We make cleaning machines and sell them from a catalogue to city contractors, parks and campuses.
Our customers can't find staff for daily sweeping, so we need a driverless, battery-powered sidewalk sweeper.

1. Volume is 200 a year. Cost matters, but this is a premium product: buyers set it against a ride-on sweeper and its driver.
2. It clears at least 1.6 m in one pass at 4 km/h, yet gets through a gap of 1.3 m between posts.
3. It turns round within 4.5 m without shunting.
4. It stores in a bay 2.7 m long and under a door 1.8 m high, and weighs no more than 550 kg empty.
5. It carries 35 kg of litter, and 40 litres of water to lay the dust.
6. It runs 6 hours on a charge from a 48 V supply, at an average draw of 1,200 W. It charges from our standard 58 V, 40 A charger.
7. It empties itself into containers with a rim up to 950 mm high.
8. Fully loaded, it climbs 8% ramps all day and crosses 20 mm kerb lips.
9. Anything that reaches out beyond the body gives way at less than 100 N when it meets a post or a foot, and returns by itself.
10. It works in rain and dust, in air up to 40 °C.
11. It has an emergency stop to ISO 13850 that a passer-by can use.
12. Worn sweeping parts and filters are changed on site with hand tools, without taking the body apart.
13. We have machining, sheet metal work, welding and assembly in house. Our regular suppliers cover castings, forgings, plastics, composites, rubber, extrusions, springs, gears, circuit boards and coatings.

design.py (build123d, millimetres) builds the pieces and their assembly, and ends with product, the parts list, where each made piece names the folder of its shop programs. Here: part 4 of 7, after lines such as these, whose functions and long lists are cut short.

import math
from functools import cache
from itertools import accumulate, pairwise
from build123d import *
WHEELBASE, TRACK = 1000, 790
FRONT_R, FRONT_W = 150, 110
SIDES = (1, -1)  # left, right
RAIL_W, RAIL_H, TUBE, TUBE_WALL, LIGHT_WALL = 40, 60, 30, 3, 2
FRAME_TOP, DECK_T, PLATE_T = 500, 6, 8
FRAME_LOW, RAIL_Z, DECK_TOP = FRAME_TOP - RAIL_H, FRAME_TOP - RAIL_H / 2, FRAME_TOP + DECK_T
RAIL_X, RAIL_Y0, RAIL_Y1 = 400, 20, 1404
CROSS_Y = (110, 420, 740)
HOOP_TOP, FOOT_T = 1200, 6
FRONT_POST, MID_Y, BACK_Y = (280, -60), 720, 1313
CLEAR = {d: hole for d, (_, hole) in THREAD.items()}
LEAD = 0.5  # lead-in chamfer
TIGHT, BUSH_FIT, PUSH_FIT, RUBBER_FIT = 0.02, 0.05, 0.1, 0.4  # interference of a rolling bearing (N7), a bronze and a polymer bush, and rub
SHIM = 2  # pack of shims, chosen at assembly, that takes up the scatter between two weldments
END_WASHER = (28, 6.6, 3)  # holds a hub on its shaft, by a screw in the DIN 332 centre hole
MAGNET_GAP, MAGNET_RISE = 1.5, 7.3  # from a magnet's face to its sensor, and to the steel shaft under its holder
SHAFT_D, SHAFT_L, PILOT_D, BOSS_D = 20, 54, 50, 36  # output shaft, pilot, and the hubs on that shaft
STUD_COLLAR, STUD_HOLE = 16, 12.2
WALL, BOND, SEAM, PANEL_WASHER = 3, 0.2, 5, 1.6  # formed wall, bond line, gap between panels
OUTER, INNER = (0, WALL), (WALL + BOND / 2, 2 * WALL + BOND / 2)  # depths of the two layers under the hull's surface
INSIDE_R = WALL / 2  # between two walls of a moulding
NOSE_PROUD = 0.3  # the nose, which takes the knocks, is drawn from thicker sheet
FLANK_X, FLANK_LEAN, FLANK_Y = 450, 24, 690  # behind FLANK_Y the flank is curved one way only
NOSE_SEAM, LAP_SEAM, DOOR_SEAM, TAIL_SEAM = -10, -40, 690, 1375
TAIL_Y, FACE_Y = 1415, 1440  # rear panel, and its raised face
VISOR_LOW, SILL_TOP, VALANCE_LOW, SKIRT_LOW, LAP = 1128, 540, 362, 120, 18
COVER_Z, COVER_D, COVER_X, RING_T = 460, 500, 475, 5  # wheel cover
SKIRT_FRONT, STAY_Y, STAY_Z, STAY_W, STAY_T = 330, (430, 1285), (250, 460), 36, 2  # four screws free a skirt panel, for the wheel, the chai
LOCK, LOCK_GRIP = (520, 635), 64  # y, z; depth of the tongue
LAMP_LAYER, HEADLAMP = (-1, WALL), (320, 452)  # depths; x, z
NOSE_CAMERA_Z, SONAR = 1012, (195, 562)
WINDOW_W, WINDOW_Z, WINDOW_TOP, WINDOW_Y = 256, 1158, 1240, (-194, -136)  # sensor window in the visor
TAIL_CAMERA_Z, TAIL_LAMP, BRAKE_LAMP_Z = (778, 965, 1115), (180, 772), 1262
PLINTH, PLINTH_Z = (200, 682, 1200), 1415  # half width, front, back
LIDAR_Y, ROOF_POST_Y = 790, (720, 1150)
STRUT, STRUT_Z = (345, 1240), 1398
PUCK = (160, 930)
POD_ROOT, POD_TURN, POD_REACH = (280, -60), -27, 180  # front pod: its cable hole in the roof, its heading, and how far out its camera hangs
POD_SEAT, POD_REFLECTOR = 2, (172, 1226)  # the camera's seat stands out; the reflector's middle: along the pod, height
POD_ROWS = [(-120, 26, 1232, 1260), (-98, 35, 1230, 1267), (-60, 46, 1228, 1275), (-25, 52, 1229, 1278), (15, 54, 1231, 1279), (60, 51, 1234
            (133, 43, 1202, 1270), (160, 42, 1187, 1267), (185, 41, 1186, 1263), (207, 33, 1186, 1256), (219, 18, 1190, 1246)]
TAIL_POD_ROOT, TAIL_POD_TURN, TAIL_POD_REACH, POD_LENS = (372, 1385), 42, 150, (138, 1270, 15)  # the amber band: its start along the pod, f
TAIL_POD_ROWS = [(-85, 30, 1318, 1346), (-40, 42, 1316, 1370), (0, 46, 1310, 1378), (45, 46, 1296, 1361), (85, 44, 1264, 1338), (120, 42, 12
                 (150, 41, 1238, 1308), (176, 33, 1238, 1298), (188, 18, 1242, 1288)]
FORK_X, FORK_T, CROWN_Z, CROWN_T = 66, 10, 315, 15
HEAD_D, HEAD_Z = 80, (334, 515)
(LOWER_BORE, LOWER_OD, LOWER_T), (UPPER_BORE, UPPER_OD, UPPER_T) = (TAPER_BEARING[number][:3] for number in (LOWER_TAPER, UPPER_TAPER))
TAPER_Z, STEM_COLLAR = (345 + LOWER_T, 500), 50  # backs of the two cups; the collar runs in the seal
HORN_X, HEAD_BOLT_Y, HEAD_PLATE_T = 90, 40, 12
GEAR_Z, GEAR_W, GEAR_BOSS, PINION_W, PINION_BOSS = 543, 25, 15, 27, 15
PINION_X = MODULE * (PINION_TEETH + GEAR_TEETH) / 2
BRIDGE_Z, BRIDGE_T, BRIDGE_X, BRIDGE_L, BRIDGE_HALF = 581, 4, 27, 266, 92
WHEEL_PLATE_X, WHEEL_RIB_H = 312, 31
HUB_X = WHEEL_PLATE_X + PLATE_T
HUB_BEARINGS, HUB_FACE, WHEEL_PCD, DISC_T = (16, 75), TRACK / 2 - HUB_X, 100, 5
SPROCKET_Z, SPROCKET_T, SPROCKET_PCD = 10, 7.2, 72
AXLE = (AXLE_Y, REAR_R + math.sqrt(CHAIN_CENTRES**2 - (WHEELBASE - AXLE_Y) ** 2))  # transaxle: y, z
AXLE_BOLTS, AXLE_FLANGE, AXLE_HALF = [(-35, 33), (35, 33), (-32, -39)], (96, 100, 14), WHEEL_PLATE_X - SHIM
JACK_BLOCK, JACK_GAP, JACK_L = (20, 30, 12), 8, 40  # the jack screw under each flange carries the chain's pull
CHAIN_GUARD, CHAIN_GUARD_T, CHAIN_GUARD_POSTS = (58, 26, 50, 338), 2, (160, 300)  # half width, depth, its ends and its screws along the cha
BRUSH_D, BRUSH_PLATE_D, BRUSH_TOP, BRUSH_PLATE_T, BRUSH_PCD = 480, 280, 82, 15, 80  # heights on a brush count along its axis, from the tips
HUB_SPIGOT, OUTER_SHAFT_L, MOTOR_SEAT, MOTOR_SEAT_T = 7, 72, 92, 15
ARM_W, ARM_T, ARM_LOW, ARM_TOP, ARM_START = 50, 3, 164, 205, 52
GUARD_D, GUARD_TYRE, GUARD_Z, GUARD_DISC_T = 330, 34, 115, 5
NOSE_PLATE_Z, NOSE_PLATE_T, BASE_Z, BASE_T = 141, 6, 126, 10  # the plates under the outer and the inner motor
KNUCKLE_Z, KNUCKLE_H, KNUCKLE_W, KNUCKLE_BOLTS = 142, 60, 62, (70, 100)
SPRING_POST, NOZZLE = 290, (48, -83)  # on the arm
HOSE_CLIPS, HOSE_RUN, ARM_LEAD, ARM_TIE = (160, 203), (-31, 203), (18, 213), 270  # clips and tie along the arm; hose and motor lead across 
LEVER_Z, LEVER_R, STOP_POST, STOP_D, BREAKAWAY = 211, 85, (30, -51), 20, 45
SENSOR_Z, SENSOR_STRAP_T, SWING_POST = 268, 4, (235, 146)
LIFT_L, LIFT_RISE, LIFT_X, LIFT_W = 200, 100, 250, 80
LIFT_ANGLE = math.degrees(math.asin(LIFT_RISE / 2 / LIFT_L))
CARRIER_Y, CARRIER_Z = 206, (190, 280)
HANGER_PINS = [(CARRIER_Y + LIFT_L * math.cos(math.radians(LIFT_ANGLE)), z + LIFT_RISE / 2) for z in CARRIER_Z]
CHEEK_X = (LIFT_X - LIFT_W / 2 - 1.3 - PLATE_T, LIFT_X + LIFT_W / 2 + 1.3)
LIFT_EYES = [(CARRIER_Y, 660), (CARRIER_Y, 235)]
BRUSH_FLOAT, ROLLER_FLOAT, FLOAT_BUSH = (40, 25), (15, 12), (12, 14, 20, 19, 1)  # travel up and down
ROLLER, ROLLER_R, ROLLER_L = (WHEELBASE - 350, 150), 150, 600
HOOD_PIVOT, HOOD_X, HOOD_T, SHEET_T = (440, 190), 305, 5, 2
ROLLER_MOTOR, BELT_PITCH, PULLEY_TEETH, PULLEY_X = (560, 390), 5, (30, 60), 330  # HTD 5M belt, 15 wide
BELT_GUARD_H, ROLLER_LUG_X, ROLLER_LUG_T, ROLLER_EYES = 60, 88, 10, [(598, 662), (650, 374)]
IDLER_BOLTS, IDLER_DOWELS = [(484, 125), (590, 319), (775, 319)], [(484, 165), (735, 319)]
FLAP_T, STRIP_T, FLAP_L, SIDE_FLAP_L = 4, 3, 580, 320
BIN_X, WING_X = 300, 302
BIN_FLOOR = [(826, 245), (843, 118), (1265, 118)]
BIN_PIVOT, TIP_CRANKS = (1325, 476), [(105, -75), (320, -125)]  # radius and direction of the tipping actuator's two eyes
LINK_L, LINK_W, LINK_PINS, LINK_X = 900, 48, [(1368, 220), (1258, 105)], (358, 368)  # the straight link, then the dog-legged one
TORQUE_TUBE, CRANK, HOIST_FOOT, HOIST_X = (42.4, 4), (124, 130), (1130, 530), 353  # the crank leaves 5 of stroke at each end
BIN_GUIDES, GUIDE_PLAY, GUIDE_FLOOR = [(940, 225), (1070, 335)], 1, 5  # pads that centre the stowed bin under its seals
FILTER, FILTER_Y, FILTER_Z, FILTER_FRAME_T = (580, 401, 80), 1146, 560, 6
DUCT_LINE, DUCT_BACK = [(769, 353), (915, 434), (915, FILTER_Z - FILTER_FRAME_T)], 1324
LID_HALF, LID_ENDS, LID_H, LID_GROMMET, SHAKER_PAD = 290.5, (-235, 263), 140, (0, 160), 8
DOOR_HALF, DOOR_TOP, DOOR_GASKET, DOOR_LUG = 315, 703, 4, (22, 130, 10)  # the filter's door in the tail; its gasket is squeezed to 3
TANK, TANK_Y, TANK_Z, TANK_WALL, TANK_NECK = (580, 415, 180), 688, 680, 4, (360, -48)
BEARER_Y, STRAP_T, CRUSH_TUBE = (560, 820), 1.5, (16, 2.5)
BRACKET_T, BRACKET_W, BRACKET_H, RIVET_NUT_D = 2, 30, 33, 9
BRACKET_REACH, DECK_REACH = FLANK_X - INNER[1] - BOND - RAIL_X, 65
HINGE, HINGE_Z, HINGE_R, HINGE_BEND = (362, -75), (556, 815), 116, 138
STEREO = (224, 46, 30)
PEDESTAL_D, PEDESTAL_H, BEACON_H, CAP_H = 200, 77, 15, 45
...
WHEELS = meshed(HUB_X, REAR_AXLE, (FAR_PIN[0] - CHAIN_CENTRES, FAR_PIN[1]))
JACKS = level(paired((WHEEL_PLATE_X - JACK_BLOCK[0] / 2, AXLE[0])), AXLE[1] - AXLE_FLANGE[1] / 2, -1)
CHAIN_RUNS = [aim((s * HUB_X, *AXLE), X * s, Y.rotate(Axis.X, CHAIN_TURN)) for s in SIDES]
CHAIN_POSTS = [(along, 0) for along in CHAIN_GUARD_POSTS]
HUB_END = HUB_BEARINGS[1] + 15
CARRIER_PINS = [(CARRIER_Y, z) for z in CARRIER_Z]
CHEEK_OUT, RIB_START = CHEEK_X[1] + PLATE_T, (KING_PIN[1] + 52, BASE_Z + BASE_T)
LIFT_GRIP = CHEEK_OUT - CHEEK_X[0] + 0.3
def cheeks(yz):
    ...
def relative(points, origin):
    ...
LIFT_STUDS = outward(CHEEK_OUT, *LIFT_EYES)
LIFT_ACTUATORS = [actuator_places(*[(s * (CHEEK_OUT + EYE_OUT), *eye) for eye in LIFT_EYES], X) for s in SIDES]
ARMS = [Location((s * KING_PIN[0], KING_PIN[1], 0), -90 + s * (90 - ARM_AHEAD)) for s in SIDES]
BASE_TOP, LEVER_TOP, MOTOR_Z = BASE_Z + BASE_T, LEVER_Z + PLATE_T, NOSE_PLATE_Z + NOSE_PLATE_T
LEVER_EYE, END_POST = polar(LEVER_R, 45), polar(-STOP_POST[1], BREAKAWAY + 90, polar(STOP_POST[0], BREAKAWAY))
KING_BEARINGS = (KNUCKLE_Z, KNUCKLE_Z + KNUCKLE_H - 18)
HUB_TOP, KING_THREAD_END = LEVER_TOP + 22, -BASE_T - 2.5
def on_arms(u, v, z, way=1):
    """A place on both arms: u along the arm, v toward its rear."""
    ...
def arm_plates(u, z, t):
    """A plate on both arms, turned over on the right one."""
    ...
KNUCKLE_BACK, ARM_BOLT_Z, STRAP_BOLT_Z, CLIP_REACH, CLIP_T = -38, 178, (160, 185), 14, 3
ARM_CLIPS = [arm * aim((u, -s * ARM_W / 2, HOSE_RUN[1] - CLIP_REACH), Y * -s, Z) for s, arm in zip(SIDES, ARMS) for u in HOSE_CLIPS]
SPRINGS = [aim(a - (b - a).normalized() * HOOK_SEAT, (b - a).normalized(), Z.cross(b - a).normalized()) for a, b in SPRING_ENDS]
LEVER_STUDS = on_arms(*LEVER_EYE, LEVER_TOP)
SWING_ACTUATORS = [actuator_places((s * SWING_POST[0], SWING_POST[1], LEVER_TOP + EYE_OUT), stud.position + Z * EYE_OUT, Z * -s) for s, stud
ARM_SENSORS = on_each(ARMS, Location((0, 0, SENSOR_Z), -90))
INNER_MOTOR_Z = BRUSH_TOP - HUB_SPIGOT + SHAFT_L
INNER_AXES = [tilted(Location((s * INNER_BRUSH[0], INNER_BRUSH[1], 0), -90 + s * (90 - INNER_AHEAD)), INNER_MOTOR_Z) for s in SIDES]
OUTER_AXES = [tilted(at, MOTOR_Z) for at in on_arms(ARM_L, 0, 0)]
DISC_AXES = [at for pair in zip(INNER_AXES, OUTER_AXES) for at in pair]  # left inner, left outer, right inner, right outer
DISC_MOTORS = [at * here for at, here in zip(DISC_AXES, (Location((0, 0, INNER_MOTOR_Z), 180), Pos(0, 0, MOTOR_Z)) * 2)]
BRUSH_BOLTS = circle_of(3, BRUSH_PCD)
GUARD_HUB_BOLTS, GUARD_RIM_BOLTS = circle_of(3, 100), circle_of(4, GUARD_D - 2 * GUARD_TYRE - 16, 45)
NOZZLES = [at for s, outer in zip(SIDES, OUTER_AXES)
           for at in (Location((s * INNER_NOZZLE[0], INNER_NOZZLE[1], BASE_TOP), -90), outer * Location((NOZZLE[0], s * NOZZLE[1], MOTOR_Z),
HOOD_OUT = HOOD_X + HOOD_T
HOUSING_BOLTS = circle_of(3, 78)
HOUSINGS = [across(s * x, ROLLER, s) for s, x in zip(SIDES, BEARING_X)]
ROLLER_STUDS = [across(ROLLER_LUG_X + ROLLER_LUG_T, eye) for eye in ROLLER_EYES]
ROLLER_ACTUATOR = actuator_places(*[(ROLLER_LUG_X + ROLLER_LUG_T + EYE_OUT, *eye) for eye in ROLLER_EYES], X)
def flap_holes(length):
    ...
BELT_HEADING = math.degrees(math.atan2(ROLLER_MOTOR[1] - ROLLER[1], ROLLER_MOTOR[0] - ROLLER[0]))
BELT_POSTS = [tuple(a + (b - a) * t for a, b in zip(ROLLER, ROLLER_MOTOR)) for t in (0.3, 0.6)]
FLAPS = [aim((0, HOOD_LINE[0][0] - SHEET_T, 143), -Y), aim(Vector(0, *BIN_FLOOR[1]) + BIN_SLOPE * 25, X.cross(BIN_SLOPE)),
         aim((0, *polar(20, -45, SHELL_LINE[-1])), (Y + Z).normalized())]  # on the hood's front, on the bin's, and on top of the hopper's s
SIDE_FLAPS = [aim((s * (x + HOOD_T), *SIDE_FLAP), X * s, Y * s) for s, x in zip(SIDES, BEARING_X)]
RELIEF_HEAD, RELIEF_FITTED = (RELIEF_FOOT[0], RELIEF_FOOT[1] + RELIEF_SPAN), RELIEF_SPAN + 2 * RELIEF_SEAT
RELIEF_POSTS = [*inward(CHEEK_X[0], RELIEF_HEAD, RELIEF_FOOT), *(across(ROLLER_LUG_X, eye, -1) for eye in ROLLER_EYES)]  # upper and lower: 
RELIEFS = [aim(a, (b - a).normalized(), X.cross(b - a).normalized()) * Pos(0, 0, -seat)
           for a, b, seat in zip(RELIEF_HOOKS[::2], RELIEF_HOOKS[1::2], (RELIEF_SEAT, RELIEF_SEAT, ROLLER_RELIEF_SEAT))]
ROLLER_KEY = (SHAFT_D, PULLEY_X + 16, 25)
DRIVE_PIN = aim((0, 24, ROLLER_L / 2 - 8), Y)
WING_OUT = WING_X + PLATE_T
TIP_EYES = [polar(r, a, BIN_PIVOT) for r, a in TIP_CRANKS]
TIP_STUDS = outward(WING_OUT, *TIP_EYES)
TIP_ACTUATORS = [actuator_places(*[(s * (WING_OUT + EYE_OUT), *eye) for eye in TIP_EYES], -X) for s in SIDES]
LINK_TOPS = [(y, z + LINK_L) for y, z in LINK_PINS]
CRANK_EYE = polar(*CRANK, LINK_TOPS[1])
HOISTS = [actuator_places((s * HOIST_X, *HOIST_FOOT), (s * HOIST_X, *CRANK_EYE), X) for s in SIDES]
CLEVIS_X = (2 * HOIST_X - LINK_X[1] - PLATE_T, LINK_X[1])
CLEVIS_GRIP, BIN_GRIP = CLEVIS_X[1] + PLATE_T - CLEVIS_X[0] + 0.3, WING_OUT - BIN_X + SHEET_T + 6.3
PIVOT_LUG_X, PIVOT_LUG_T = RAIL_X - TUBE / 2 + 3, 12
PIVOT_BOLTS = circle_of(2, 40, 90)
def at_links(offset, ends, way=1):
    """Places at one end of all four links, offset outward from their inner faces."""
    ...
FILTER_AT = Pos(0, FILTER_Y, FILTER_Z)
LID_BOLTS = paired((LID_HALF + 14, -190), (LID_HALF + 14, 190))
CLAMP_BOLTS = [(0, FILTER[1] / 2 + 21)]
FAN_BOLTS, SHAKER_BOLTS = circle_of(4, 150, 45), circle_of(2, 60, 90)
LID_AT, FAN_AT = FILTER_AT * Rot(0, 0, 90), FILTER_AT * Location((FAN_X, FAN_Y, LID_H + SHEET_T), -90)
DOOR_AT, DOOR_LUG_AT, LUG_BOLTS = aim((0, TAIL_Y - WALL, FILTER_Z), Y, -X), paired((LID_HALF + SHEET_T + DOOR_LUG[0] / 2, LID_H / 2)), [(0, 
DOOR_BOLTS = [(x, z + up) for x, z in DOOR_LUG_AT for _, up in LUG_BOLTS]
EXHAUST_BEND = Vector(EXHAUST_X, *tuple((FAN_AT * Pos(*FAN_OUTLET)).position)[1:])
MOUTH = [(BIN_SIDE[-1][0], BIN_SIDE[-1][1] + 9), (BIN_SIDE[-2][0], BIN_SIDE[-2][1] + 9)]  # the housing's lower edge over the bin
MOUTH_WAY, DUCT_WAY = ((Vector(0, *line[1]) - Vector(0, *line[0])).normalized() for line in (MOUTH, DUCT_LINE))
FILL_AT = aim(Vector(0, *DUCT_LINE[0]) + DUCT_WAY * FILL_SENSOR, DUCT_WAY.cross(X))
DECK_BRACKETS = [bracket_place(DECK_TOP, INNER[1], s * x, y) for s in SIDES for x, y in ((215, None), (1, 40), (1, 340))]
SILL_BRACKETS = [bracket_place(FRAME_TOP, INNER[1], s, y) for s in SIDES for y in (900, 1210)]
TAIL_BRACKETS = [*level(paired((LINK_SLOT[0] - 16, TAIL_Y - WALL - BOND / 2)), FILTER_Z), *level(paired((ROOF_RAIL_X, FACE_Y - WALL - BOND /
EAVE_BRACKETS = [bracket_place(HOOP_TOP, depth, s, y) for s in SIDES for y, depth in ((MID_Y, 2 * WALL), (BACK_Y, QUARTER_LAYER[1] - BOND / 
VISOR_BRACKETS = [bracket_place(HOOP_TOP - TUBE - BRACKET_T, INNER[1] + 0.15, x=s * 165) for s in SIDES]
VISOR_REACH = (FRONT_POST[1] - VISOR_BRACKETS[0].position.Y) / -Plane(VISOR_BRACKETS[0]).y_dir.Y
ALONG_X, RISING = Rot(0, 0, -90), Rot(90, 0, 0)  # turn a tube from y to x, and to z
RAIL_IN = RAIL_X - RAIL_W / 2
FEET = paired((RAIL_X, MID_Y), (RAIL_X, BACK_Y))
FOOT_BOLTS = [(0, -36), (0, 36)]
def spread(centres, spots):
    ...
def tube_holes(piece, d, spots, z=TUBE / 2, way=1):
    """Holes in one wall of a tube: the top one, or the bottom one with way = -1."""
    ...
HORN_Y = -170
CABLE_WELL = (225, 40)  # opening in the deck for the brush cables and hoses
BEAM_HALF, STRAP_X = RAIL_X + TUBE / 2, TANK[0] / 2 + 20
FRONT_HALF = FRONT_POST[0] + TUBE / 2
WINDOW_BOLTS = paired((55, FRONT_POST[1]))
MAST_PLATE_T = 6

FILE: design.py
def hinge_arm(z):
    """A gooseneck that reaches round the nose panel's edge, with a pad that is bonded to the door."""
    high, half, spoke = 15.7, 12, 16
    wall_x = beneath(station(z + high / 2, y=20), z + high / 2, WALL + 4).X
    with BuildPart() as arm:
        with BuildSketch(Plane.XY.offset(z)):
            with Locations(HINGE):
                Circle(HINGE_R + half)
                Circle(HINGE_R - half, mode=Mode.SUBTRACT)
            add(outline([HINGE, (wall_x, HINGE[1] + 40), (wall_x, HINGE[1] + 200), polar(200, HINGE_BEND, HINGE)]), mode=Mode.INTERSECT)
            for turn in (HINGE_BEND - 2, HINGE_BEND + 2):
                SlotCenterPoint(polar((HINGE_R + 3) / 2, turn, HINGE), HINGE, spoke)
            with Locations(HINGE):
                Circle(11)
                Circle(4.1, mode=Mode.SUBTRACT)
        extrude(amount=high)
        add(side_panel(corners(36, 20, (38, z + high / 2)), (WALL + BOND, WALL + 8)))
    return arm.part


@cache
def make_left_lower_hinge():
    return hinge_arm(HINGE_Z[0])


@cache
def make_right_lower_hinge():
    return mirrored(make_left_lower_hinge())


@cache
def make_left_upper_hinge():
    return hinge_arm(HINGE_Z[1])


@cache
def make_right_upper_hinge():
    return mirrored(make_left_upper_hinge())


def on_flank(side, y, z, depth=0):
    s = station(z, side, y)
    n = hull_normal(s, z)
    return aim(hull(s, z) - n * depth, n, Z.cross(n) * side)


LOCKS = [on_flank(s, *LOCK, -0.1) for s in SIDES]


@cache
def make_lock_body():
    with BuildPart() as body:
        add(plate(rounded(corners(28, 28), 6), 4))
        Cylinder(9.5, 30, align=UNDER)
        Hole(6.05)
    return body.part


@cache
def make_lock_cam():
    with BuildPart() as cam:
        add(turned([(12, -LOCK_GRIP, -32.1), (16, -32.1, -30.1), (12, -30.1, 4.1), (20, 4.1, 7)]))
        with Locations((0, 0, -LOCK_GRIP)):
            Box(8, 8, 2.9, align=UNDER)
    return drilled(cam.part, 6, level([(0, 0)], -LOCK_GRIP - 3, -1), 14)


@cache
def make_lock_tongue():
    return plate(rounded([(-9, -9), (40, -9), (40, 9), (-9, 9)], 4), 3, windows=[corners(4.1, 4.1)])


# ---------------------------------------------------------------- sensors, lamps and plates on the shell
@cache
def make_panel_nut(d):
    return plate(circle_of(6, d + 9), 4, {d: [(0, 0)]})


def panel_unit(head, stem=24):
    """A unit held in a panel hole by its M22 stem; head: its section above the panel."""
    return revolved([(0, -stem), (11, -stem), (11, 0), *head])


CAMERAS = [on_nose(0, NOSE_CAMERA_Z, -NOSE_PROUD - 0.05), *(aim((0, FACE_Y, z), Y) for z in TAIL_CAMERA_Z)]
SONARS = [on_nose(x, z, -NOSE_PROUD - 0.05) for x, z in paired(SONAR)]
SENSOR_HOLES = [on_nose(0, NOSE_CAMERA_Z, -0.05), *CAMERAS[1:], *(on_nose(x, z, -0.05) for x, z in paired(SONAR))]


@cache
def make_camera():
    return panel_unit([(22, 0), (20, 6), (12, 7), (10, 4), (0, 5)])


@cache
def make_sonar_bezel():
    return pierced(pad(Pos(0, 0, 9), 62, 30, 14, 0, 9, 30, 7), {22.5: [(0, 0)]})


@cache
def make_sonar():
    return panel_unit([(13, 0), (12, 2), (0, 2)])


@cache
def make_antenna_dome():
    return panel_unit([(80, 0), (78, 16, 12), (30, 30, 100), (0, 30)])


@cache
def make_stop_switch():
    return panel_unit([(26, 0), (26, 3), (15, 4), (14, 18), (0, 18)], 45)


@cache
def make_stop_head():
    return revolved([(0, 0), (12, 0), (12, 8), (20, 8), (20, 20, 7), (0, 22)])


@cache
def make_radio_antenna():
    return revolved([(0, -WALL), (6, -WALL), (6, 0), (30, 0), (24, 26, 10), (0, 28)])


@cache
def make_dome_camera():
    return panel_unit([(26, 0), (26, 4), (21, 4), (21, 25, 20), (0, 25)], 18)


DOME_CAMERAS = [at for root, turn, reach, rows in PODS.values() for at in level(paired(polar(reach, turn, root)), rows[-2][2] - POD_SEAT, -1)]


WINDOW_H = WINDOW_TOP - WINDOW_Z
WINDOW = aim((0, WINDOW_Y[0], WINDOW_Z + WINDOW_H / 2), -Y)  # its y is up, its z forward
STEREO_BOLTS, STEREO_PLUG, WINDOW_FLOOR = paired((55, -16)), (0, -16), STEREO[2] + 8


def drafted(w, h, radius, z0, z1, y=0, draft=1.5):
    """A rounded block that widens from z0 to z1."""
    grow = abs(z1 - z0) * math.tan(math.radians(draft))
    with BuildPart() as block:
        for z, more in ((z0, 0), (z1, grow)):
            with BuildSketch(Plane((0, y, z))):
                RectangleRounded(w + 2 * more, h + 2 * more, radius + more)
        loft()
    return block.part


@cache
def make_sensor_window():
    """A bezel, cored from behind, round a pocket for the stereo camera."""
    depth, w, h = WINDOW_Y[1] - WINDOW_Y[0], WINDOW_W - 3, WINDOW_H - 3
    with BuildPart() as housing:
        add(drafted(w, h, 14, 0, -depth))
        fillet(housing.edges().group_by(Axis.Z)[-1], WALL)
        add(drafted(w - 2 * WALL, h - 2 * WALL, 14 - WALL, -WALL, -depth), mode=Mode.SUBTRACT)
        add(drafted(STEREO[0] + 2 + 2 * WALL, STEREO[1] + 2 + 2 * WALL, 15 + WALL, -WINDOW_FLOOR - WALL, -WALL, -4))
        add(drafted(STEREO[0] + 2, STEREO[1] + 2, 15, -WINDOW_FLOOR, 0, -4), mode=Mode.SUBTRACT)
        for z, radius in ((-WALL, INSIDE_R), (-WINDOW_FLOOR, INSIDE_R), (-WINDOW_FLOOR - WALL, INSIDE_R + WALL)):
            fillet(housing.edges().filter_by_position(Axis.Z, z - 0.1, z + 0.1), radius)
    return pierced(housing.part, {CLEAR[5]: STEREO_BOLTS, 12: [STEREO_PLUG]})


@cache
def make_window_bracket():
    """Its corner lies behind the pocket's floor, level with the top of the front hoop."""
    reach, drop = FRONT_POST[1] - WINDOW_Y[0] - WINDOW_FLOOR - WALL, WINDOW.position.Z - HOOP_TOP
    angle = folded([(BRACKET_T, drop - 29), (BRACKET_T, 0), (reach + 14, 0)], BRACKET_T, 140)
    for d, spots in {CLEAR[5]: STEREO_BOLTS, 12: [STEREO_PLUG]}.items():
        angle = drilled(angle, d, [aim((x, BRACKET_T, drop + z), Y) for x, z in spots], BRACKET_T)
    return pierced(angle, {CLEAR[6]: [(x, reach) for x, _ in WINDOW_BOLTS]})


@cache
def make_stereo_camera():
    w, h, depth = STEREO
    with BuildPart() as camera:
        add(plate(rounded(corners(w / 2, h / 2, (0, -4)), 14), depth))
        chamfer(camera.edges().group_by(Axis.Z)[0], LEAD)
        with Locations(*[(x, -4, depth) for x in (-92, -30, 30, 92)]):
            Cylinder(13, 8)
            Cylinder(9, 8, mode=Mode.SUBTRACT)  # four lenses
    return drilled(camera.part, 5, level(STEREO_BOLTS, 0, -1), 10)


HEADLAMPS = [on_nose(x, z, INNER[1] + 0.8) for x, z in paired(HEADLAMP)]


@cache
def make_headlamp():
    return turned([(30, -26, 0), (24 - BOND, 0, 3.4)])


REFLECTOR_EDGE = [(238, 545), (372, 545), (372, 590), (238, 590)]


@cache
def make_left_reflector():
    return front_panel(REFLECTOR_EDGE, (-NOSE_PROUD - 1.1, -NOSE_PROUD - 0.1), NOSE_SEAM)


@cache
def make_right_reflector():
    return mirrored(make_left_reflector())


@cache
def make_pod_lens():
    start, foot, high = POD_LENS
    with BuildPart() as band:
        with Locations((start + 50, 0, foot)):
            Box(100, 120, high, align=ON)
        add(pod_body(TAIL_POD_ROWS, -1.1), mode=Mode.INTERSECT)
        add(pod_body(TAIL_POD_ROWS, -0.1), mode=Mode.SUBTRACT)
    return band.part


@cache
def make_left_pod_reflector():
    skin = pod_body(POD_ROWS, 0).faces().sort_by(SortBy.AREA)[-1]
    along, height = POD_REFLECTOR
    grid = [[skin.find_intersection_points(Axis((x, -80, z), Y))[0][0] for x in steps(along - 22, along + 22, 5)] for z in steps(height - 18, height + 18, 5)]
    with BuildPart() as reflector:
        add(Location((*POD_ROOT, 0), POD_TURN) * Pos(0, -0.1) * Solid.extrude(Face.make_surface_from_array_of_points(grid), -Y))
    return reflector.part


@cache
def make_right_pod_reflector():
    return mirrored(make_left_pod_reflector())


@cache
def make_front_plate():
    return plate(rounded(corners(106, 32), 4), 1.5)


@cache
def make_rear_plate():
    return plate(rounded(corners(102, 68), 6), 1.5)


@cache
def make_tail_lamp():
    """A flat light guide; turned over, it is the other side's lamp."""
    return plate([(-123, -22, 6), (115, -22, 22), (130, 62, 4), (40, 26, 300), (-123, 12, 6)], 10)


@cache
def make_marker_led():
    return turned([(16, -18, 0), (12 - BOND, 0, WALL - 0.2)])


MARKER_LEDS = [*(aim((x, FACE_Y - WALL, z), Y) for x, z in [*paired(TAIL_LAMP), (0, BRAKE_LAMP_Z)]), *outward(FLANK_X - INNER[1] - 0.1, (WHEELBASE, SILL_TOP - 20))]


@cache
def make_brake_lamp():
    return plate(rounded(corners(114, 11), 10), 10)


KERB_AT = (95, 390)  # y, z: behind the sweep of the raised arm
KERB = on_flank(-1, *KERB_AT, INNER[0] - 0.05)  # its y points down, its z outward
KERB_SOCKET = aim((0, 61, 40), (0, 40, 1))


@cache
def make_kerb_hood():
    with BuildPart() as hood:
        for inset, top, radius, mode in ((0, 80, WALL, Mode.ADD), (WALL, 80 - WALL, INSIDE_R, Mode.SUBTRACT)):
            for z in (0, top):
                with BuildSketch(Plane.XY.offset(z)):
                    add(outline(rounded(symmetric([(34 - inset - z / 40, z / 2 - 22 + inset), (34 - inset - z / 40, 62 - inset - z / 40)]), 12 - inset)))
            loft(mode=mode)
            fillet(hood.edges(Select.LAST).group_by(Axis.Z)[-1], radius)
    return drilled(hood.part, 22, [KERB_SOCKET * Pos(0, 0, 1)], WALL + 2)


@cache
def make_kerb_sensor():
    return panel_unit([(29, 0), (29, 52, 12), (0, 52)])


# ---------------------------------------------------------------- lidar mast and crossbar
CAP_Z = PLINTH_Z + PEDESTAL_H + BEACON_H
LIDAR_BOLTS, CAP_SEAT = circle_of(3, 60, 30), 27


@cache
def make_mast_plate():
    front, back = ROOF_POST_Y[0] - 20 - LIDAR_Y, ROOF_POST_Y[1] + 20 - LIDAR_Y
    holes = {CLEAR[6]: relative(ROOF_POSTS, (0, LIDAR_Y)), 6: relative(PEDESTAL_BOLTS, (0, LIDAR_Y)), 24: [(0, 0)], 12: relative(paired(PUCK), (0, LIDAR_Y))}
    return plate(rounded(symmetric([(178, front), (178, back)]), 25), MAST_PLATE_T, holes, [rounded(symmetric([(120, 115), (120, back - 45)]), 25)])


@cache
def make_pedestal():
    return ring(PEDESTAL_D, PEDESTAL_D - 10, PEDESTAL_H, 0)


@cache
def make_beacon_ring():
    return plate(PEDESTAL_D + 4, BEACON_H, {130: [(0, 0)], 12: relative(PEDESTAL_BOLTS, (0, LIDAR_Y))})


@cache
def make_mast_cap():
    r, bolts = PEDESTAL_D / 2 + 2, relative(PEDESTAL_BOLTS, (0, LIDAR_Y))
    cap = revolved([(60, 0), (r, 0), (r, 20), (66, CAP_H), (12, CAP_H), (12, CAP_H - 8), (60, CAP_H - 8)])
    return drilled(pierced(cap, {CLEAR[6]: bolts, CLEAR[5]: LIDAR_BOLTS}), 12, level(bolts, CAP_H), CAP_H - CAP_SEAT)


@cache
def make_lidar():
    return drilled(turned([(92, 0, 12), (88, 12, 50), (92, 50, 58)], lead=2), 5, level(LIDAR_BOLTS, 0, -1), 10)


BAR_BOLTS, WING_BOLTS = [(0, -30), (0, 30)], [(-35, 0), (35, 0)]


STRUTS = [Location((s * (STRUT[0] - 8), STRUT[1], STRUT_Z), 90 - 90 * s) for s in SIDES]
STRUT_HEAD, STRUT_RISE = STRUT_TOP_X - STRUT[0] + 8, CROSSBAR_Z - STRUT_Z - 12
STRUT_LEGS = [(0, STRUT_HEAD - 24), (17, STRUT_HEAD + 24)]  # x of foot and head: the tube that takes the camera's lead, and the stay
STRUT_LEANS = [math.degrees(math.atan2(b - a, STRUT_RISE)) for a, b in STRUT_LEGS]


@cache
def make_strut_foot():
    return plate(rounded(corners(21, 52, (5, 0)), 8), 6, {CLEAR[6]: relative(STRUT_BOLTS[:2], (STRUT[0] - 8, STRUT[1])), 12: [(STRUT_LEGS[0][0], 0)]})


@cache
def make_strut_head():
    return plate(rounded(corners(38, 40), 8), 6, {CLEAR[5]: BAR_BOLTS, 12: [(STRUT_LEGS[0][1] - STRUT_HEAD, 0)]})


def strut_leg(k, d, bore=0):
    """Along z about the origin, with both ends mitred to lie level."""
    length = STRUT_RISE / math.cos(math.radians(STRUT_LEANS[k]))
    with BuildPart() as leg:
        add(Pos(0, 0, -length) * plate(d, 2 * length, {bore: [(0, 0)]} if bore else None))
        Box(400, 400, STRUT_RISE, rotation=(0, -STRUT_LEANS[k], 0), mode=Mode.INTERSECT)
    return leg.part


def leg_places(k):
    return on_each(STRUTS, Location((sum(STRUT_LEGS[k]) / 2, 0, 6 + STRUT_RISE / 2), (0, STRUT_LEANS[k], 0)))


@cache
def make_strut_tube():
    return strut_leg(0, STRUT_TUBE[0], STRUT_TUBE[0] - 2 * STRUT_TUBE[1])


@cache
def make_strut_stay():
    return strut_leg(1, STRUT_STAY)


@cache
def make_strut_plate():
    return plate(rounded(corners(12, 52), 8), 6, {6: relative(STRUT_BOLTS[:2], (STRUT[0] - 8, STRUT[1])), 12: [(0, 0)]})


BAR_NUTS = [*spread(paired((STRUT_TOP_X, 0)), BAR_BOLTS), *spread(paired((WING_CAMERA_X, 0)), WING_BOLTS)]


@cache
def make_crossbar():
    length, w, h = CROSSBAR
    with BuildPart() as tube:
        with BuildSketch(Plane.YZ):
            RectangleRounded(w, h, 8)
            RectangleRounded(w - 5, h - 5, 5.5, mode=Mode.SUBTRACT)
        extrude(amount=length / 2, both=True)
    return tube_holes(tube_holes(tube.part, 7, BAR_NUTS, h / 2, -1), 14, paired((STRUT_TOP_X - 22, 0), (WING_CAMERA_X, 0)), h / 2, -1)


@cache
def make_crossbar_plug():
    _, w, h = CROSSBAR
    with BuildPart() as plug:
        add(plate(rounded(corners(w / 2, h / 2), 8), 5))
        add(Pos(0, 0, -10) * plate(rounded(corners(w / 2 - 2.5 + PUSH_FIT, h / 2 - 2.5 + PUSH_FIT), 5.5), 10))
    return plug.part


@cache
def make_wing_camera():
    with BuildPart() as camera:
        add(pad(Pos(0, 0, 44), 90, 70, 12, 0, 44, 8, 7))
        with Locations((0, 0, 44)):
            Cylinder(16, 8, align=ON)
    return pierced(camera.part, {CLEAR[5]: WING_BOLTS})


# ---------------------------------------------------------------- where the copies stand
HERE = [Location()]
AT = {
    "Nose": HERE,
    "Visor": HERE,
    "Valance": HERE,
    "Lamp bar": HERE,
    "Left door": HERE,
    "Right door": HERE,
    "Left side panel": HERE,
    "Right side panel": HERE,
    "Left quarter": HERE,
    "Right quarter": HERE,
    "Left band": HERE,
    "Right band": HERE,
    "Left skirt": HERE,
    "Right skirt": HERE,
    "Skirt panel": upright(FLANK_X - WALL, WALL),
    "Skirt stay": [aim((s * (FLANK_X - WALL), y, 0), X * s, Z) for s in SIDES for y in STAY_Y],
    "Skirt rivet nut": inward(FLANK_X - WALL, *SKIRT_BOLTS),
    "Skirt screw": outward(FLANK_X, *SKIRT_BOLTS),
    "Wheel cover": outward(FLANK_X + RING_T, (WHEELBASE, COVER_Z)),
    "Light ring": outward(FLANK_X, (WHEELBASE, COVER_Z)),
    "Rear panel": HERE,
    "Roof": [ROOF],
    "Left front pod": HERE,
    "Right front pod": HERE,
    "Left front pod base": HERE,
    "Right front pod base": HERE,
    "Left rear pod": HERE,
    "Right rear pod": HERE,
    "Left rear pod base": HERE,
    "Right rear pod base": HERE,
    "Front tyre": [across(0, FRONT_AXLE)],
    "Front rim": [across(0, FRONT_AXLE)],
    "Front bearing inner": inward(FRONT_W / 2, FRONT_AXLE),
    "Front bearing outer": inward(FRONT_W / 2, FRONT_AXLE),
    "Front axle": [across(0, FRONT_AXLE)],
    "Front sleeve": [across(14 - FRONT_W / 2, FRONT_AXLE)],
    "Front spacer": outward(FRONT_W / 2, FRONT_AXLE),
    "Axle washer": outward(FORK_X + FORK_T, FRONT_AXLE),
    "Axle nut": outward(FORK_X + FORK_T + 3, FRONT_AXLE),
    "Fork leg": upright(FORK_X, FORK_T, FRONT_AXLE),
    "Fork crown": [Pos(0, 0, CROWN_Z)],
    "Fork stem": [Pos(0, 0, CROWN_Z)],
    "Stem key": [Pos(0, 0, CROWN_Z) * key_place(*STEM_KEY[:2])],
    "Stem circlip": [Pos(0, 0, GEAR_Z + GEAR_W)],
    "Stem magnet": [Pos(0, 0, BRIDGE_Z - MAGNET_GAP - 3)],
    "Magnet holder": [Pos(0, 0, BRIDGE_Z - MAGNET_GAP), *on_arms(0, 0, SENSOR_Z - MAGNET_GAP)],
    "Head tube": [Pos(0, 0, HEAD_Z[0])],
    "Head plate": [Pos(0, 0, FRAME_LOW - HEAD_PLATE_T)],
    "Head bolt": level(HEAD_BOLTS, DECK_TOP),
    "Head nut": level(HEAD_BOLTS, FRAME_LOW - HEAD_PLATE_T, -1),
    "Lower steering cup": [LOWER_PLACE],
    "Lower steering cone": [LOWER_PLACE],
    "Steering cup": [UPPER_PLACE],
    "Steering cone": [UPPER_PLACE],
    "Stem seal": [Pos(0, 0, HEAD_Z[0] + 1)],
    "Stem nut": [Pos(0, 0, TAPER_Z[1] + UPPER_T)],
    "Steering gear": [Pos(0, 0, GEAR_Z)],
    "Steering pinion": [PINION],
    "Pinion set screw": [PINION * set_screw_place(-7)],
    "End washer": level([(PINION_X, 0)], BRIDGE_Z - SHAFT_L, -1),
    "Pinion end screw": level([(PINION_X, 0)], BRIDGE_Z - SHAFT_L - END_WASHER[2], -1),
    "Steering bridge": [Pos(0, 0, DECK_TOP)],
    "Bridge screw": level(BRIDGE_BOLTS, DECK_TOP + BRIDGE_T),
    "Dowel": level(BRIDGE_DOWELS, FRAME_TOP + 0.5),
    "Bridge end": [across(BRIDGE_X + s * (BRIDGE_L / 2 - 3) - SHEET_T / 2, (0, DECK_TOP)) for s in SIDES],
    "Steering servo": [Pos(PINION_X, 0, BRIDGE_Z)],
    "Steering servo shaft": [Pos(0, 0, BRIDGE_Z - GEAR_Z + 1) * PINION],
    "Servo screw": level(motor_holes((PINION_X, 0))[CLEAR[6]], BRIDGE_Z - BRIDGE_T, -1),
    "Steering encoder": [Pos(0, 0, BRIDGE_Z)],
    "Encoder screw": level(ENCODER_BOLTS, BRIDGE_Z + 16),
    "Chain": [across(s * (HUB_X + SPROCKET_Z + SPROCKET_T / 2), AXLE) * Rot(0, 0, CHAIN_TURN) for s in SIDES],
    "Drive sprocket": DRIVE_SPROCKETS,
    "Sprocket set screw": on_each(DRIVE_SPROCKETS, set_screw_place(20)),
    "Wheel sprocket": on_each(WHEELS, Pos(0, 0, SPROCKET_Z)),
    "Sprocket screw": on_each(WHEELS, *level(SPROCKET_BOLTS, SPROCKET_Z, -1)),
    "Transaxle": [across(0, AXLE)],
    "Half shaft": on_each(DRIVE_SPROCKETS, aim((0, 0, -PLATE_T - SPROCKET_Z), -Z)),
    "Transaxle screw": outward(HUB_X, *[(AXLE[0] + y, AXLE[1] + z) for y, z in AXLE_BOLTS]),
    "Axle shim": upright(AXLE_HALF, SHIM, AXLE),
    "Jack block": on_each(JACKS, Pos(0, 0, JACK_GAP)),
    "Jack screw": on_each(JACKS, Pos(0, 0, JACK_L)),
    "Chain guard": CHAIN_RUNS,
    "Chain guard spacer": on_each(CHAIN_RUNS, *level(CHAIN_POSTS, 0)),
    "Chain guard screw": on_each(CHAIN_RUNS, *level(CHAIN_POSTS, CHAIN_GUARD[1] + CHAIN_GUARD_T)),
    "Stub axle": HUBS,
    "Wheel hub": WHEELS,
    "Hub sleeve": on_each(HUBS, Pos(0, 0, HUB_BEARINGS[0] + 15)),
    "Hub bearing inner": on_each(HUBS, *[Pos(0, 0, z) for z in HUB_BEARINGS]),
    "Hub bearing outer": on_each(HUBS, *[Pos(0, 0, z) for z in HUB_BEARINGS]),
    "Hub washer": on_each(HUBS, Pos(0, 0, HUB_END)),
    "Hub nut": on_each(HUBS, Pos(0, 0, HUB_END + 6)),
    "Rear tyre": on_each(WHEELS, Pos(0, 0, HUB_FACE)),
    "Rear rim": on_each(WHEELS, Pos(0, 0, HUB_FACE)),
    "Wheel bolt": on_each(WHEELS, *level(WHEEL_BOLTS, HUB_FACE + DISC_T)),
    "Lift link": [Location((s * LIFT_X, *pin), (180 + LIFT_ANGLE, 0, 0)) for s in SIDES for pin in HANGER_PINS],
    "Lift bush": [across(s * LIFT_X + way * LIFT_W / 2, pin, way) for s in SIDES for pins in zip(HANGER_PINS, CARRIER_PINS) for pin in pins for way in SIDES],
    "Lift pin": outward(CHEEK_X[0], *HANGER_PINS, *CARRIER_PINS),
    "Lift circlip": outward(CHEEK_X[0] + LIFT_GRIP, *HANGER_PINS, *CARRIER_PINS),
    "Carrier base": [Pos(0, 0, BASE_Z), Location((0, 0, BASE_Z + BASE_T), (0, 180, 0))],
    "Motor seat": on_each(INNER_AXES, Pos(0, 0, INNER_MOTOR_Z - MOTOR_SEAT_T)),
    "Carrier rib": upright(CHEEK_X[0], PLATE_T, RIB_START),
    "Carrier cheek": cheeks((CARRIER_Y, BASE_Z + BASE_T)),
    "Eye stud": [*LIFT_STUDS, *LEVER_STUDS, *ROLLER_STUDS, *TIP_STUDS],
    "Eye circlip": on_each([*LIFT_STUDS, *LEVER_STUDS, *ROLLER_STUDS, *TIP_STUDS], Pos(0, 0, STUD_COLLAR + 20.4)),
    "Lift actuator": [case for case, _ in LIFT_ACTUATORS],
    "Lift rod": [rod for _, rod in LIFT_ACTUATORS],
    "King pin": on_arms(0, 0, BASE_TOP),
    "King nut": on_arms(0, 0, BASE_Z, -1),
    "King circlip": on_arms(0, 0, HUB_TOP + 0.2),
    "King magnet": on_arms(0, 0, SENSOR_Z - MAGNET_GAP - 3),

    "King bearing inner": on_each(ARMS, *[Pos(0, 0, z) for z in KING_BEARINGS]),
    "King bearing outer": on_each(ARMS, *[Pos(0, 0, z) for z in KING_BEARINGS]),
    "King sleeve": on_arms(0, 0, KING_BEARINGS[0] + 14),
    "King spacer": on_arms(0, 0, KING_BEARINGS[1] + 14),
    "Knuckle": on_arms(0, 0, KNUCKLE_Z),
    "Arm": on_arms(0, 0, ARM_LOW),
    "Arm bolt": on_each(ARMS, *[aim((u, s * ARM_W / 2, ARM_BOLT_Z), Y * s) for s in SIDES for u in KNUCKLE_BOLTS]),
    "Hose clip": ARM_CLIPS,
    "Clip screw": on_each(ARM_CLIPS, Pos(0, 0, CLIP_T)),
    "Arm tie": [arm * aim((ARM_TIE, 0, 0), X * s, Y * s) for s, arm in zip(SIDES, ARMS)],
    "Arm plate": [OUTER_AXES[0] * Pos(0, 0, NOSE_PLATE_Z), OUTER_AXES[1] * aim((0, 0, MOTOR_Z), -Z)],
    "Spring post": on_arms(SPRING_POST, 0, ARM_TOP + ARM_T),
    "Swing lever": arm_plates(0, LEVER_Z, PLATE_T),
    "Lever hub": on_arms(0, 0, LEVER_TOP),
    "Lever bush": on_arms(0, 0, LEVER_Z - 0.5),
    "Stop post": on_arms(*STOP_POST, LEVER_TOP),
    "End post": on_arms(*END_POST, LEVER_TOP),
    "Stop buffer": [on_arms(*post, LEVER_TOP - 39)[k] for k in (0, 1) for post in (STOP_POST, END_POST)],
    "Breakaway spring": SPRINGS,
    "Swing post": level(paired(SWING_POST), BASE_TOP),
    "Swing circlip": level(paired(SWING_POST), LEVER_TOP + STUD_COLLAR + 20.4),
    "Swing actuator": [case for case, _ in SWING_ACTUATORS],
    "Swing rod": [rod for _, rod in SWING_ACTUATORS],
    "Sensor strap": ARM_SENSORS,
    "Strap screw": on_each(ARMS, *[aim((KNUCKLE_BACK - SENSOR_STRAP_T, 0, z), -X) for z in STRAP_BOLT_Z]),
    "Arm sensor": ARM_SENSORS,
    "Arm sensor screw": on_each(ARM_SENSORS, *level(ENCODER_BOLTS, 16)),
    "Disc motor": DISC_MOTORS,
    "Disc motor shaft": on_each(INNER_AXES, Pos(0, 0, INNER_MOTOR_Z)),
    "Long motor shaft": DISC_MOTORS[1::2],
    "Disc motor cap": on_each(DISC_MOTORS, Pos(0, 0, 132)),
    "Inner motor screw": on_each(INNER_AXES, *level(MOTOR_BOLTS, INNER_MOTOR_Z - MOTOR_SEAT_T, -1)),
    "Outer motor screw": on_each(OUTER_AXES, *level(MOTOR_BOLTS, NOSE_PLATE_Z - 7, -1)),
    "Brush hub": on_each(DISC_AXES, Pos(0, 0, BRUSH_TOP)),
    "Brush set screw": on_each(DISC_AXES, set_screw_place(BRUSH_TOP + 20)),
    "Brush washer": on_each(DISC_AXES, aim((0, 0, BRUSH_TOP - HUB_SPIGOT), -Z)),
    "Brush end screw": on_each(DISC_AXES, aim((0, 0, BRUSH_TOP - HUB_SPIGOT - END_WASHER[2]), -Z)),
    "Brush plate": on_each(DISC_AXES, Pos(0, 0, BRUSH_TOP - BRUSH_PLATE_T)),
    "Bristles": DISC_AXES,
    "Brush bolt": on_each(DISC_AXES, *level(BRUSH_BOLTS, BRUSH_TOP - BRUSH_PLATE_T, -1)),
    "Guard carrier": on_each(OUTER_AXES, aim((0, 0, NOSE_PLATE_Z), -Z)),
    "Guard bearing inner": on_each(OUTER_AXES, Pos(0, 0, GUARD_Z)),
    "Guard bearing outer": on_each(OUTER_AXES, Pos(0, 0, GUARD_Z)),
    "Guard circlip": on_each(OUTER_AXES, aim((0, 0, GUARD_Z), -Z)),
    "Guard hub": on_each(OUTER_AXES, Pos(0, 0, GUARD_Z)),
    "Guard disc": on_each(OUTER_AXES, Pos(0, 0, GUARD_Z)),
    "Guard hub screw": on_each(OUTER_AXES, *level(GUARD_HUB_BOLTS, GUARD_Z + GUARD_DISC_T)),
    "Guard tyre": on_each(OUTER_AXES, Pos(0, 0, GUARD_Z + GUARD_DISC_T)),
    "Guard rim spacer": on_each(OUTER_AXES, *level(GUARD_RIM_BOLTS, GUARD_Z + GUARD_DISC_T + 5)),
    "Guard rim screw": on_each(OUTER_AXES, *level(GUARD_RIM_BOLTS, GUARD_Z + GUARD_DISC_T + 6)),
    "Guard rim nut": on_each(OUTER_AXES, *level(GUARD_RIM_BOLTS, GUARD_Z, -1)),
    "Nozzle": NOZZLES,
    "Belt guard": [across(HOOD_X + HOOD_T, ROLLER)],
    "Belt guard spacer": [across(HOOD_X + HOOD_T, at) for at in BELT_POSTS],
    "Belt guard screw": [across(HOOD_X + HOOD_T + BELT_GUARD_H + WALL, at) for at in BELT_POSTS],
    "Hood drive side": [across(HOOD_X, ROLLER)],
    "Hood idler side": [across(-HOOD_OUT, ROLLER)],
    "Idler plate": [across(-HOOD_OUT - HOOD_T, ROLLER)],
    "Idler dowel": [across(-HOOD_X, at, -1) for at in IDLER_DOWELS],
    "Idler screw": [across(-HOOD_OUT - HOOD_T, at, -1) for at in IDLER_BOLTS],
    "Hood": [Pos(0, *ROLLER)],
    "Hood lug": [across(ROLLER_LUG_X, ROLLER_EYES[1])],
    "Roller actuator": ROLLER_ACTUATOR[:1],
    "Roller rod": ROLLER_ACTUATOR[1:],
    "Float bush": on_each([*LIFT_STUDS[1::2], ROLLER_STUDS[1]], Pos(0, 0, STUD_COLLAR + FLOAT_BUSH[3] + 0.2)),
    "Relief spring": RELIEFS[:2],
    "Roller relief spring": RELIEFS[2:],
    "Relief post": RELIEF_POSTS,
    "Spring lug": on_each(upright(CHEEK_X[0], PLATE_T, RELIEF_HEAD), Rot(0, 0, -90)),
    "Hood bush": outward(HOOD_X, HOOD_PIVOT),
    "Hood shim": outward(CHEEK_OUT, HOOD_PIVOT),
    "Hood pivot": outward(CHEEK_OUT, HOOD_PIVOT),
    "Pivot jam nut": inward(CHEEK_X[1], HOOD_PIVOT),
    "Roller housing": HOUSINGS,
    "Housing screw": on_each(HOUSINGS, *level(HOUSING_BOLTS, HOOD_T + 6)),
    "Roller bearing inner": on_each(HOUSINGS, Pos(0, 0, 5)),
    "Roller bearing outer": on_each(HOUSINGS, Pos(0, 0, 5)),
    "Roller shaft": [across(0, ROLLER)],
    "Roller key": [across(0, ROLLER) * key_place(*ROLLER_KEY[:2])],
    "Drive pin": [across(0, ROLLER) * DRIVE_PIN * Pos(0, 0, -48)],
    "Roller core": [across(0, ROLLER)],
    "Roller collar": [across(-HOOD_OUT - HOOD_T, ROLLER)],
    "Roller bristles": [across(0, ROLLER)],
    "Roller motor": [across(HOOD_X, ROLLER_MOTOR, -1) * Rot(0, 0, -BELT_HEADING)],
    "Roller motor shaft": [across(HOOD_X, ROLLER_MOTOR, -1)],
    "Roller motor screw": on_each([across(HOOD_OUT, ROLLER_MOTOR) * Rot(0, 0, BELT_HEADING)], *level(MOTOR_BOLTS, 0)),
    "Motor pulley": [across(PULLEY_X, ROLLER_MOTOR)],
    "Roller pulley": [across(PULLEY_X, ROLLER)],
    "Pulley set screw": on_each([across(PULLEY_X, at) for at in (ROLLER_MOTOR, ROLLER)], set_screw_place(25)),
    "Belt": [aim((PULLEY_X + 2.5, *ROLLER_MOTOR), X, Vector(0, *ROLLER) - Vector(0, *ROLLER_MOTOR))],
    "Cross flap": FLAPS[:2],
    "Top flap": FLAPS[2:],
    "Cross strip": on_each(FLAPS, Pos(0, 0, FLAP_T)),
    "Cross flap screw": on_each(FLAPS, *level(flap_holes(FLAP_L), FLAP_T + STRIP_T)),
    "Flap nut": on_each(FLAPS, *level(flap_holes(FLAP_L), -SHEET_T, -1)),
    "Side flap": SIDE_FLAPS,
    "Side strip": on_each(SIDE_FLAPS, Pos(0, 0, FLAP_T)),
    "Side flap screw": on_each(SIDE_FLAPS, *level(flap_holes(SIDE_FLAP_L), FLAP_T + STRIP_T)),
    "Bin side": upright(BIN_X - SHEET_T, SHEET_T, BIN_PIVOT),
    "Bin floor": [Pos(0, *BIN_PIVOT)],
    "Floor seal": [aim((SHEET_T - BIN_X, *BIN_FLOOR[-1]), X, Z) * Pos(SHEET_T / 2, 0)],
    "Bin boss": upright(BIN_X - SHEET_T - 6, 6, BIN_PIVOT),
    "Bin pad": outward(BIN_X, TIP_EYES[1]),
    "Bin bush": outward(BIN_X, BIN_PIVOT),
    "Bin pin": inward(WING_OUT, BIN_PIVOT),
    "Bin circlip": inward(WING_OUT - BIN_GRIP, BIN_PIVOT),
    "Hopper shell": [Pos(0, *BIN_PIVOT)],
    "Hopper wing": upright(WING_X, PLATE_T, BIN_PIVOT),
    "Tip actuator": [case for case, _ in TIP_ACTUATORS],
    "Tip rod": [rod for _, rod in TIP_ACTUATORS],
    "Short boss": outward(WING_OUT, LINK_PINS[0]),
    "Long boss": outward(WING_OUT, LINK_PINS[1]),
    "Link sleeve": at_links(0, LINK_PINS),
    "Link bolt": at_links(PLATE_T + 4, LINK_PINS),
    "Link bush": at_links(0, LINK_PINS, -1),
    "Straight link": upright(LINK_X[0], PLATE_T, LINK_TOPS[0]),
    "Bent link": upright(LINK_X[1], PLATE_T, LINK_TOPS[1]),
    "Hoist crank": upright(CLEVIS_X[0], PLATE_T, LINK_TOPS[1]),
    "Guide tube": [across(-LINK_X[0], LINK_TOPS[0])],
    "Hoist tube": [across(-LINK_X[1], LINK_TOPS[1])],
    "Guide bush": outward(LINK_X[0], LINK_TOPS[0]),
    "Hoist bush": outward(LINK_X[1], LINK_TOPS[1]),
    "Pivot pin": inward(PIVOT_LUG_X + PIVOT_LUG_T, *LINK_TOPS),
    "Pivot shim": inward(PIVOT_LUG_X, *LINK_TOPS),
    "Pivot screw": on_each(outward(PIVOT_LUG_X + PIVOT_LUG_T + 5, *LINK_TOPS), *level(PIVOT_BOLTS, 0)),
    "Hoist actuator": [case for case, _ in HOISTS],
    "Hoist rod": [rod for _, rod in HOISTS],
    "Clevis pin": inward(CLEVIS_X[1] + PLATE_T, HOIST_FOOT, CRANK_EYE),
    "Clevis circlip": inward(CLEVIS_X[1] + PLATE_T - CLEVIS_GRIP, HOIST_FOOT, CRANK_EYE),
    "Duct side": upright(BIN_X - SHEET_T, SHEET_T, DUCT_LINE[-1]),
    "Duct front": [Pos(0, *DUCT_LINE[-1])],
    "Fill sensor": [FILL_AT],
    "Fill nut": [FILL_AT * aim((0, 0, -SHEET_T), -Z)],
    "Duct back": [aim((0, DUCT_BACK, DUCT_LINE[-1][1]), -Y)],
    "Mouth seal": [aim((s * (BIN_X - SHEET_T / 2), *MOUTH[0]), MOUTH_WAY, -X) for s in SIDES],
    "Hood seal": [aim((SHEET_T - BIN_X, *DUCT_LINE[0]), X, DUCT_WAY.cross(X)) * Pos(-SHEET_T / 2, 0)],
    "Filter frame": [FILTER_AT * Pos(0, 0, -FILTER_FRAME_T)],
    "Filter": [FILTER_AT],
    "Filter clamp": [FILTER_AT],
    "Shaker pad": [FILTER_AT * Pos(0, 0, FILTER[2] + SHEET_T)],
    "Filter screw": on_each([FILTER_AT], *level(CLAMP_BOLTS, SHEET_T)),
    "Shaker": [FILTER_AT * Pos(0, 0, FILTER[2] + SHEET_T + SHAKER_PAD)],
    "Shaker screw": on_each([FILTER_AT], *level(SHAKER_BOLTS, FILTER[2] + SHEET_T + SHAKER_PAD + 4)),
    "Filter lid": [LID_AT],
    "Lid grommet": [LID_AT * Pos(*LID_GROMMET, LID_H + SHEET_T)],
    "Lid screw": on_each([FILTER_AT], *level(LID_BOLTS, SHEET_T)),
    "Lid end": [aim((0, FILTER_Y + LID_ENDS[0] + 4, FILTER_Z), -Y, X)],
    "Clamp keeper": [aim((0, FILTER_Y + LID_ENDS[0] + 4, FILTER_Z + SHEET_T + DOOR_LUG[0] / 2), Y, Z)],
    "Lid lug": [aim((x, FILTER_Y + LID_ENDS[1], FILTER_Z + z), -Y) for x, z in DOOR_LUG_AT],
    "Filter door": [DOOR_AT],
    "Door gasket": [DOOR_AT * Pos(0, 0, -DOOR_GASKET)],
    "Door screw": on_each([DOOR_AT], *level(DOOR_BOLTS, WALL)),
    "Fan": [FAN_AT],
    "Fan screw": on_each([FAN_AT], *level(FAN_BOLTS, -SHEET_T, -1)),
    "Exhaust duct": [aim(EXHAUST_BEND, X, Z)],
    "Exhaust pipe": [aim(EXHAUST_BEND, Z, X)],
    "Panel bracket": [*SILL_BRACKETS, *TAIL_BRACKETS],
    "Panel screw": on_each([*SILL_BRACKETS, *TAIL_BRACKETS], Pos(0, -BRACKET_REACH, BRACKET_T)),
    "Deck bracket": DECK_BRACKETS,
    "Deck screw": on_each(DECK_BRACKETS, Pos(0, -DECK_REACH, BRACKET_T)),
    "Eave bracket": EAVE_BRACKETS,
    "Eave screw": on_each(EAVE_BRACKETS, Pos(0, -BRACKET_REACH, BRACKET_T)),
    "Visor bracket": VISOR_BRACKETS,
    "Visor screw": on_each(VISOR_BRACKETS, aim((0, -VISOR_REACH, 0), -Z)),
    "Rail": level(paired((RAIL_X, RAIL_Y0)), RAIL_Z),
    "Rail cap": [aim((s * RAIL_X, RAIL_Y1, RAIL_Z), Y) for s in SIDES],
    "Pillar screw": [aim((s * RAIL_X, TAIL_Y + PANEL_WASHER, RAIL_Z), Y) for s in SIDES],
    "Cross member": [Pos(-RAIL_IN, y, RAIL_Z) * ALONG_X for y in CROSS_Y],
    "Horn": level(paired((HORN_X, HORN_Y)), RAIL_Z),
    "Crush tube": level([*spread(FEET, FOOT_BOLTS), *paired(*[(HORN_X, s * HEAD_BOLT_Y) for s in SIDES])], FRAME_LOW),
    "Outrigger": [Pos(x, HOIST_FOOT[0], RAIL_Z) * ALONG_X for x in (HUB_X, -RAIL_IN)],
    "Deck": [Pos(0, 0, FRAME_TOP)],
    "Deck grommet": level(paired(CABLE_WELL), DECK_TOP),
    "Wheel plate": upright(WHEEL_PLATE_X, PLATE_T, REAR_AXLE),
    "Wheel rib": [Pos(s * (HUB_X + WHEEL_RIB_H / 2), *REAR_AXLE) for s in SIDES],
    "Bin guide": inward(WHEEL_PLATE_X, *BIN_GUIDES),
    "Guide screw": inward(WHEEL_PLATE_X - GUIDE_FLOOR, *BIN_GUIDES),
    "Hanger": cheeks(HOOD_PIVOT),
    "Lift lug": upright(CHEEK_X[1], PLATE_T, LIFT_EYES[0]),
    "Roller lug": [across(ROLLER_LUG_X, ROLLER_EYES[0])],
    "Hoist lug": [upright(x, PLATE_T, HOIST_FOOT)[k] for k in (0, 1) for x in CLEVIS_X],
    "Tank bearer": [Pos(-BEAM_HALF, y, TANK_Z - TUBE / 2) * ALONG_X for y in BEARER_Y],
    "Bearer leg": on_each(level(paired(*[(RAIL_X, y) for y in BEARER_Y]), FRAME_TOP), RISING),
    "Post foot": [*level(paired(FRONT_POST), DECK_TOP), *level(FEET, FRAME_TOP)],
    "Deck bolt": level(spread(paired(FRONT_POST), FOOT_BOLTS), DECK_TOP + FOOT_T),
    "Deck nut": level(spread(paired(FRONT_POST), FOOT_BOLTS), FRAME_TOP, -1),
    "Foot bolt": level(spread(FEET, FOOT_BOLTS), FRAME_TOP + FOOT_T),
    "Foot nut": level(spread(FEET, FOOT_BOLTS), FRAME_LOW, -1),
    "Front post": on_each(level(paired(FRONT_POST), DECK_TOP + FOOT_T), RISING),
    "Side post": on_each(level(FEET, FRAME_TOP + FOOT_T), RISING),
    "Front beam": [Pos(-FRONT_HALF, FRONT_POST[1], HOOP_TOP - TUBE / 2) * ALONG_X],
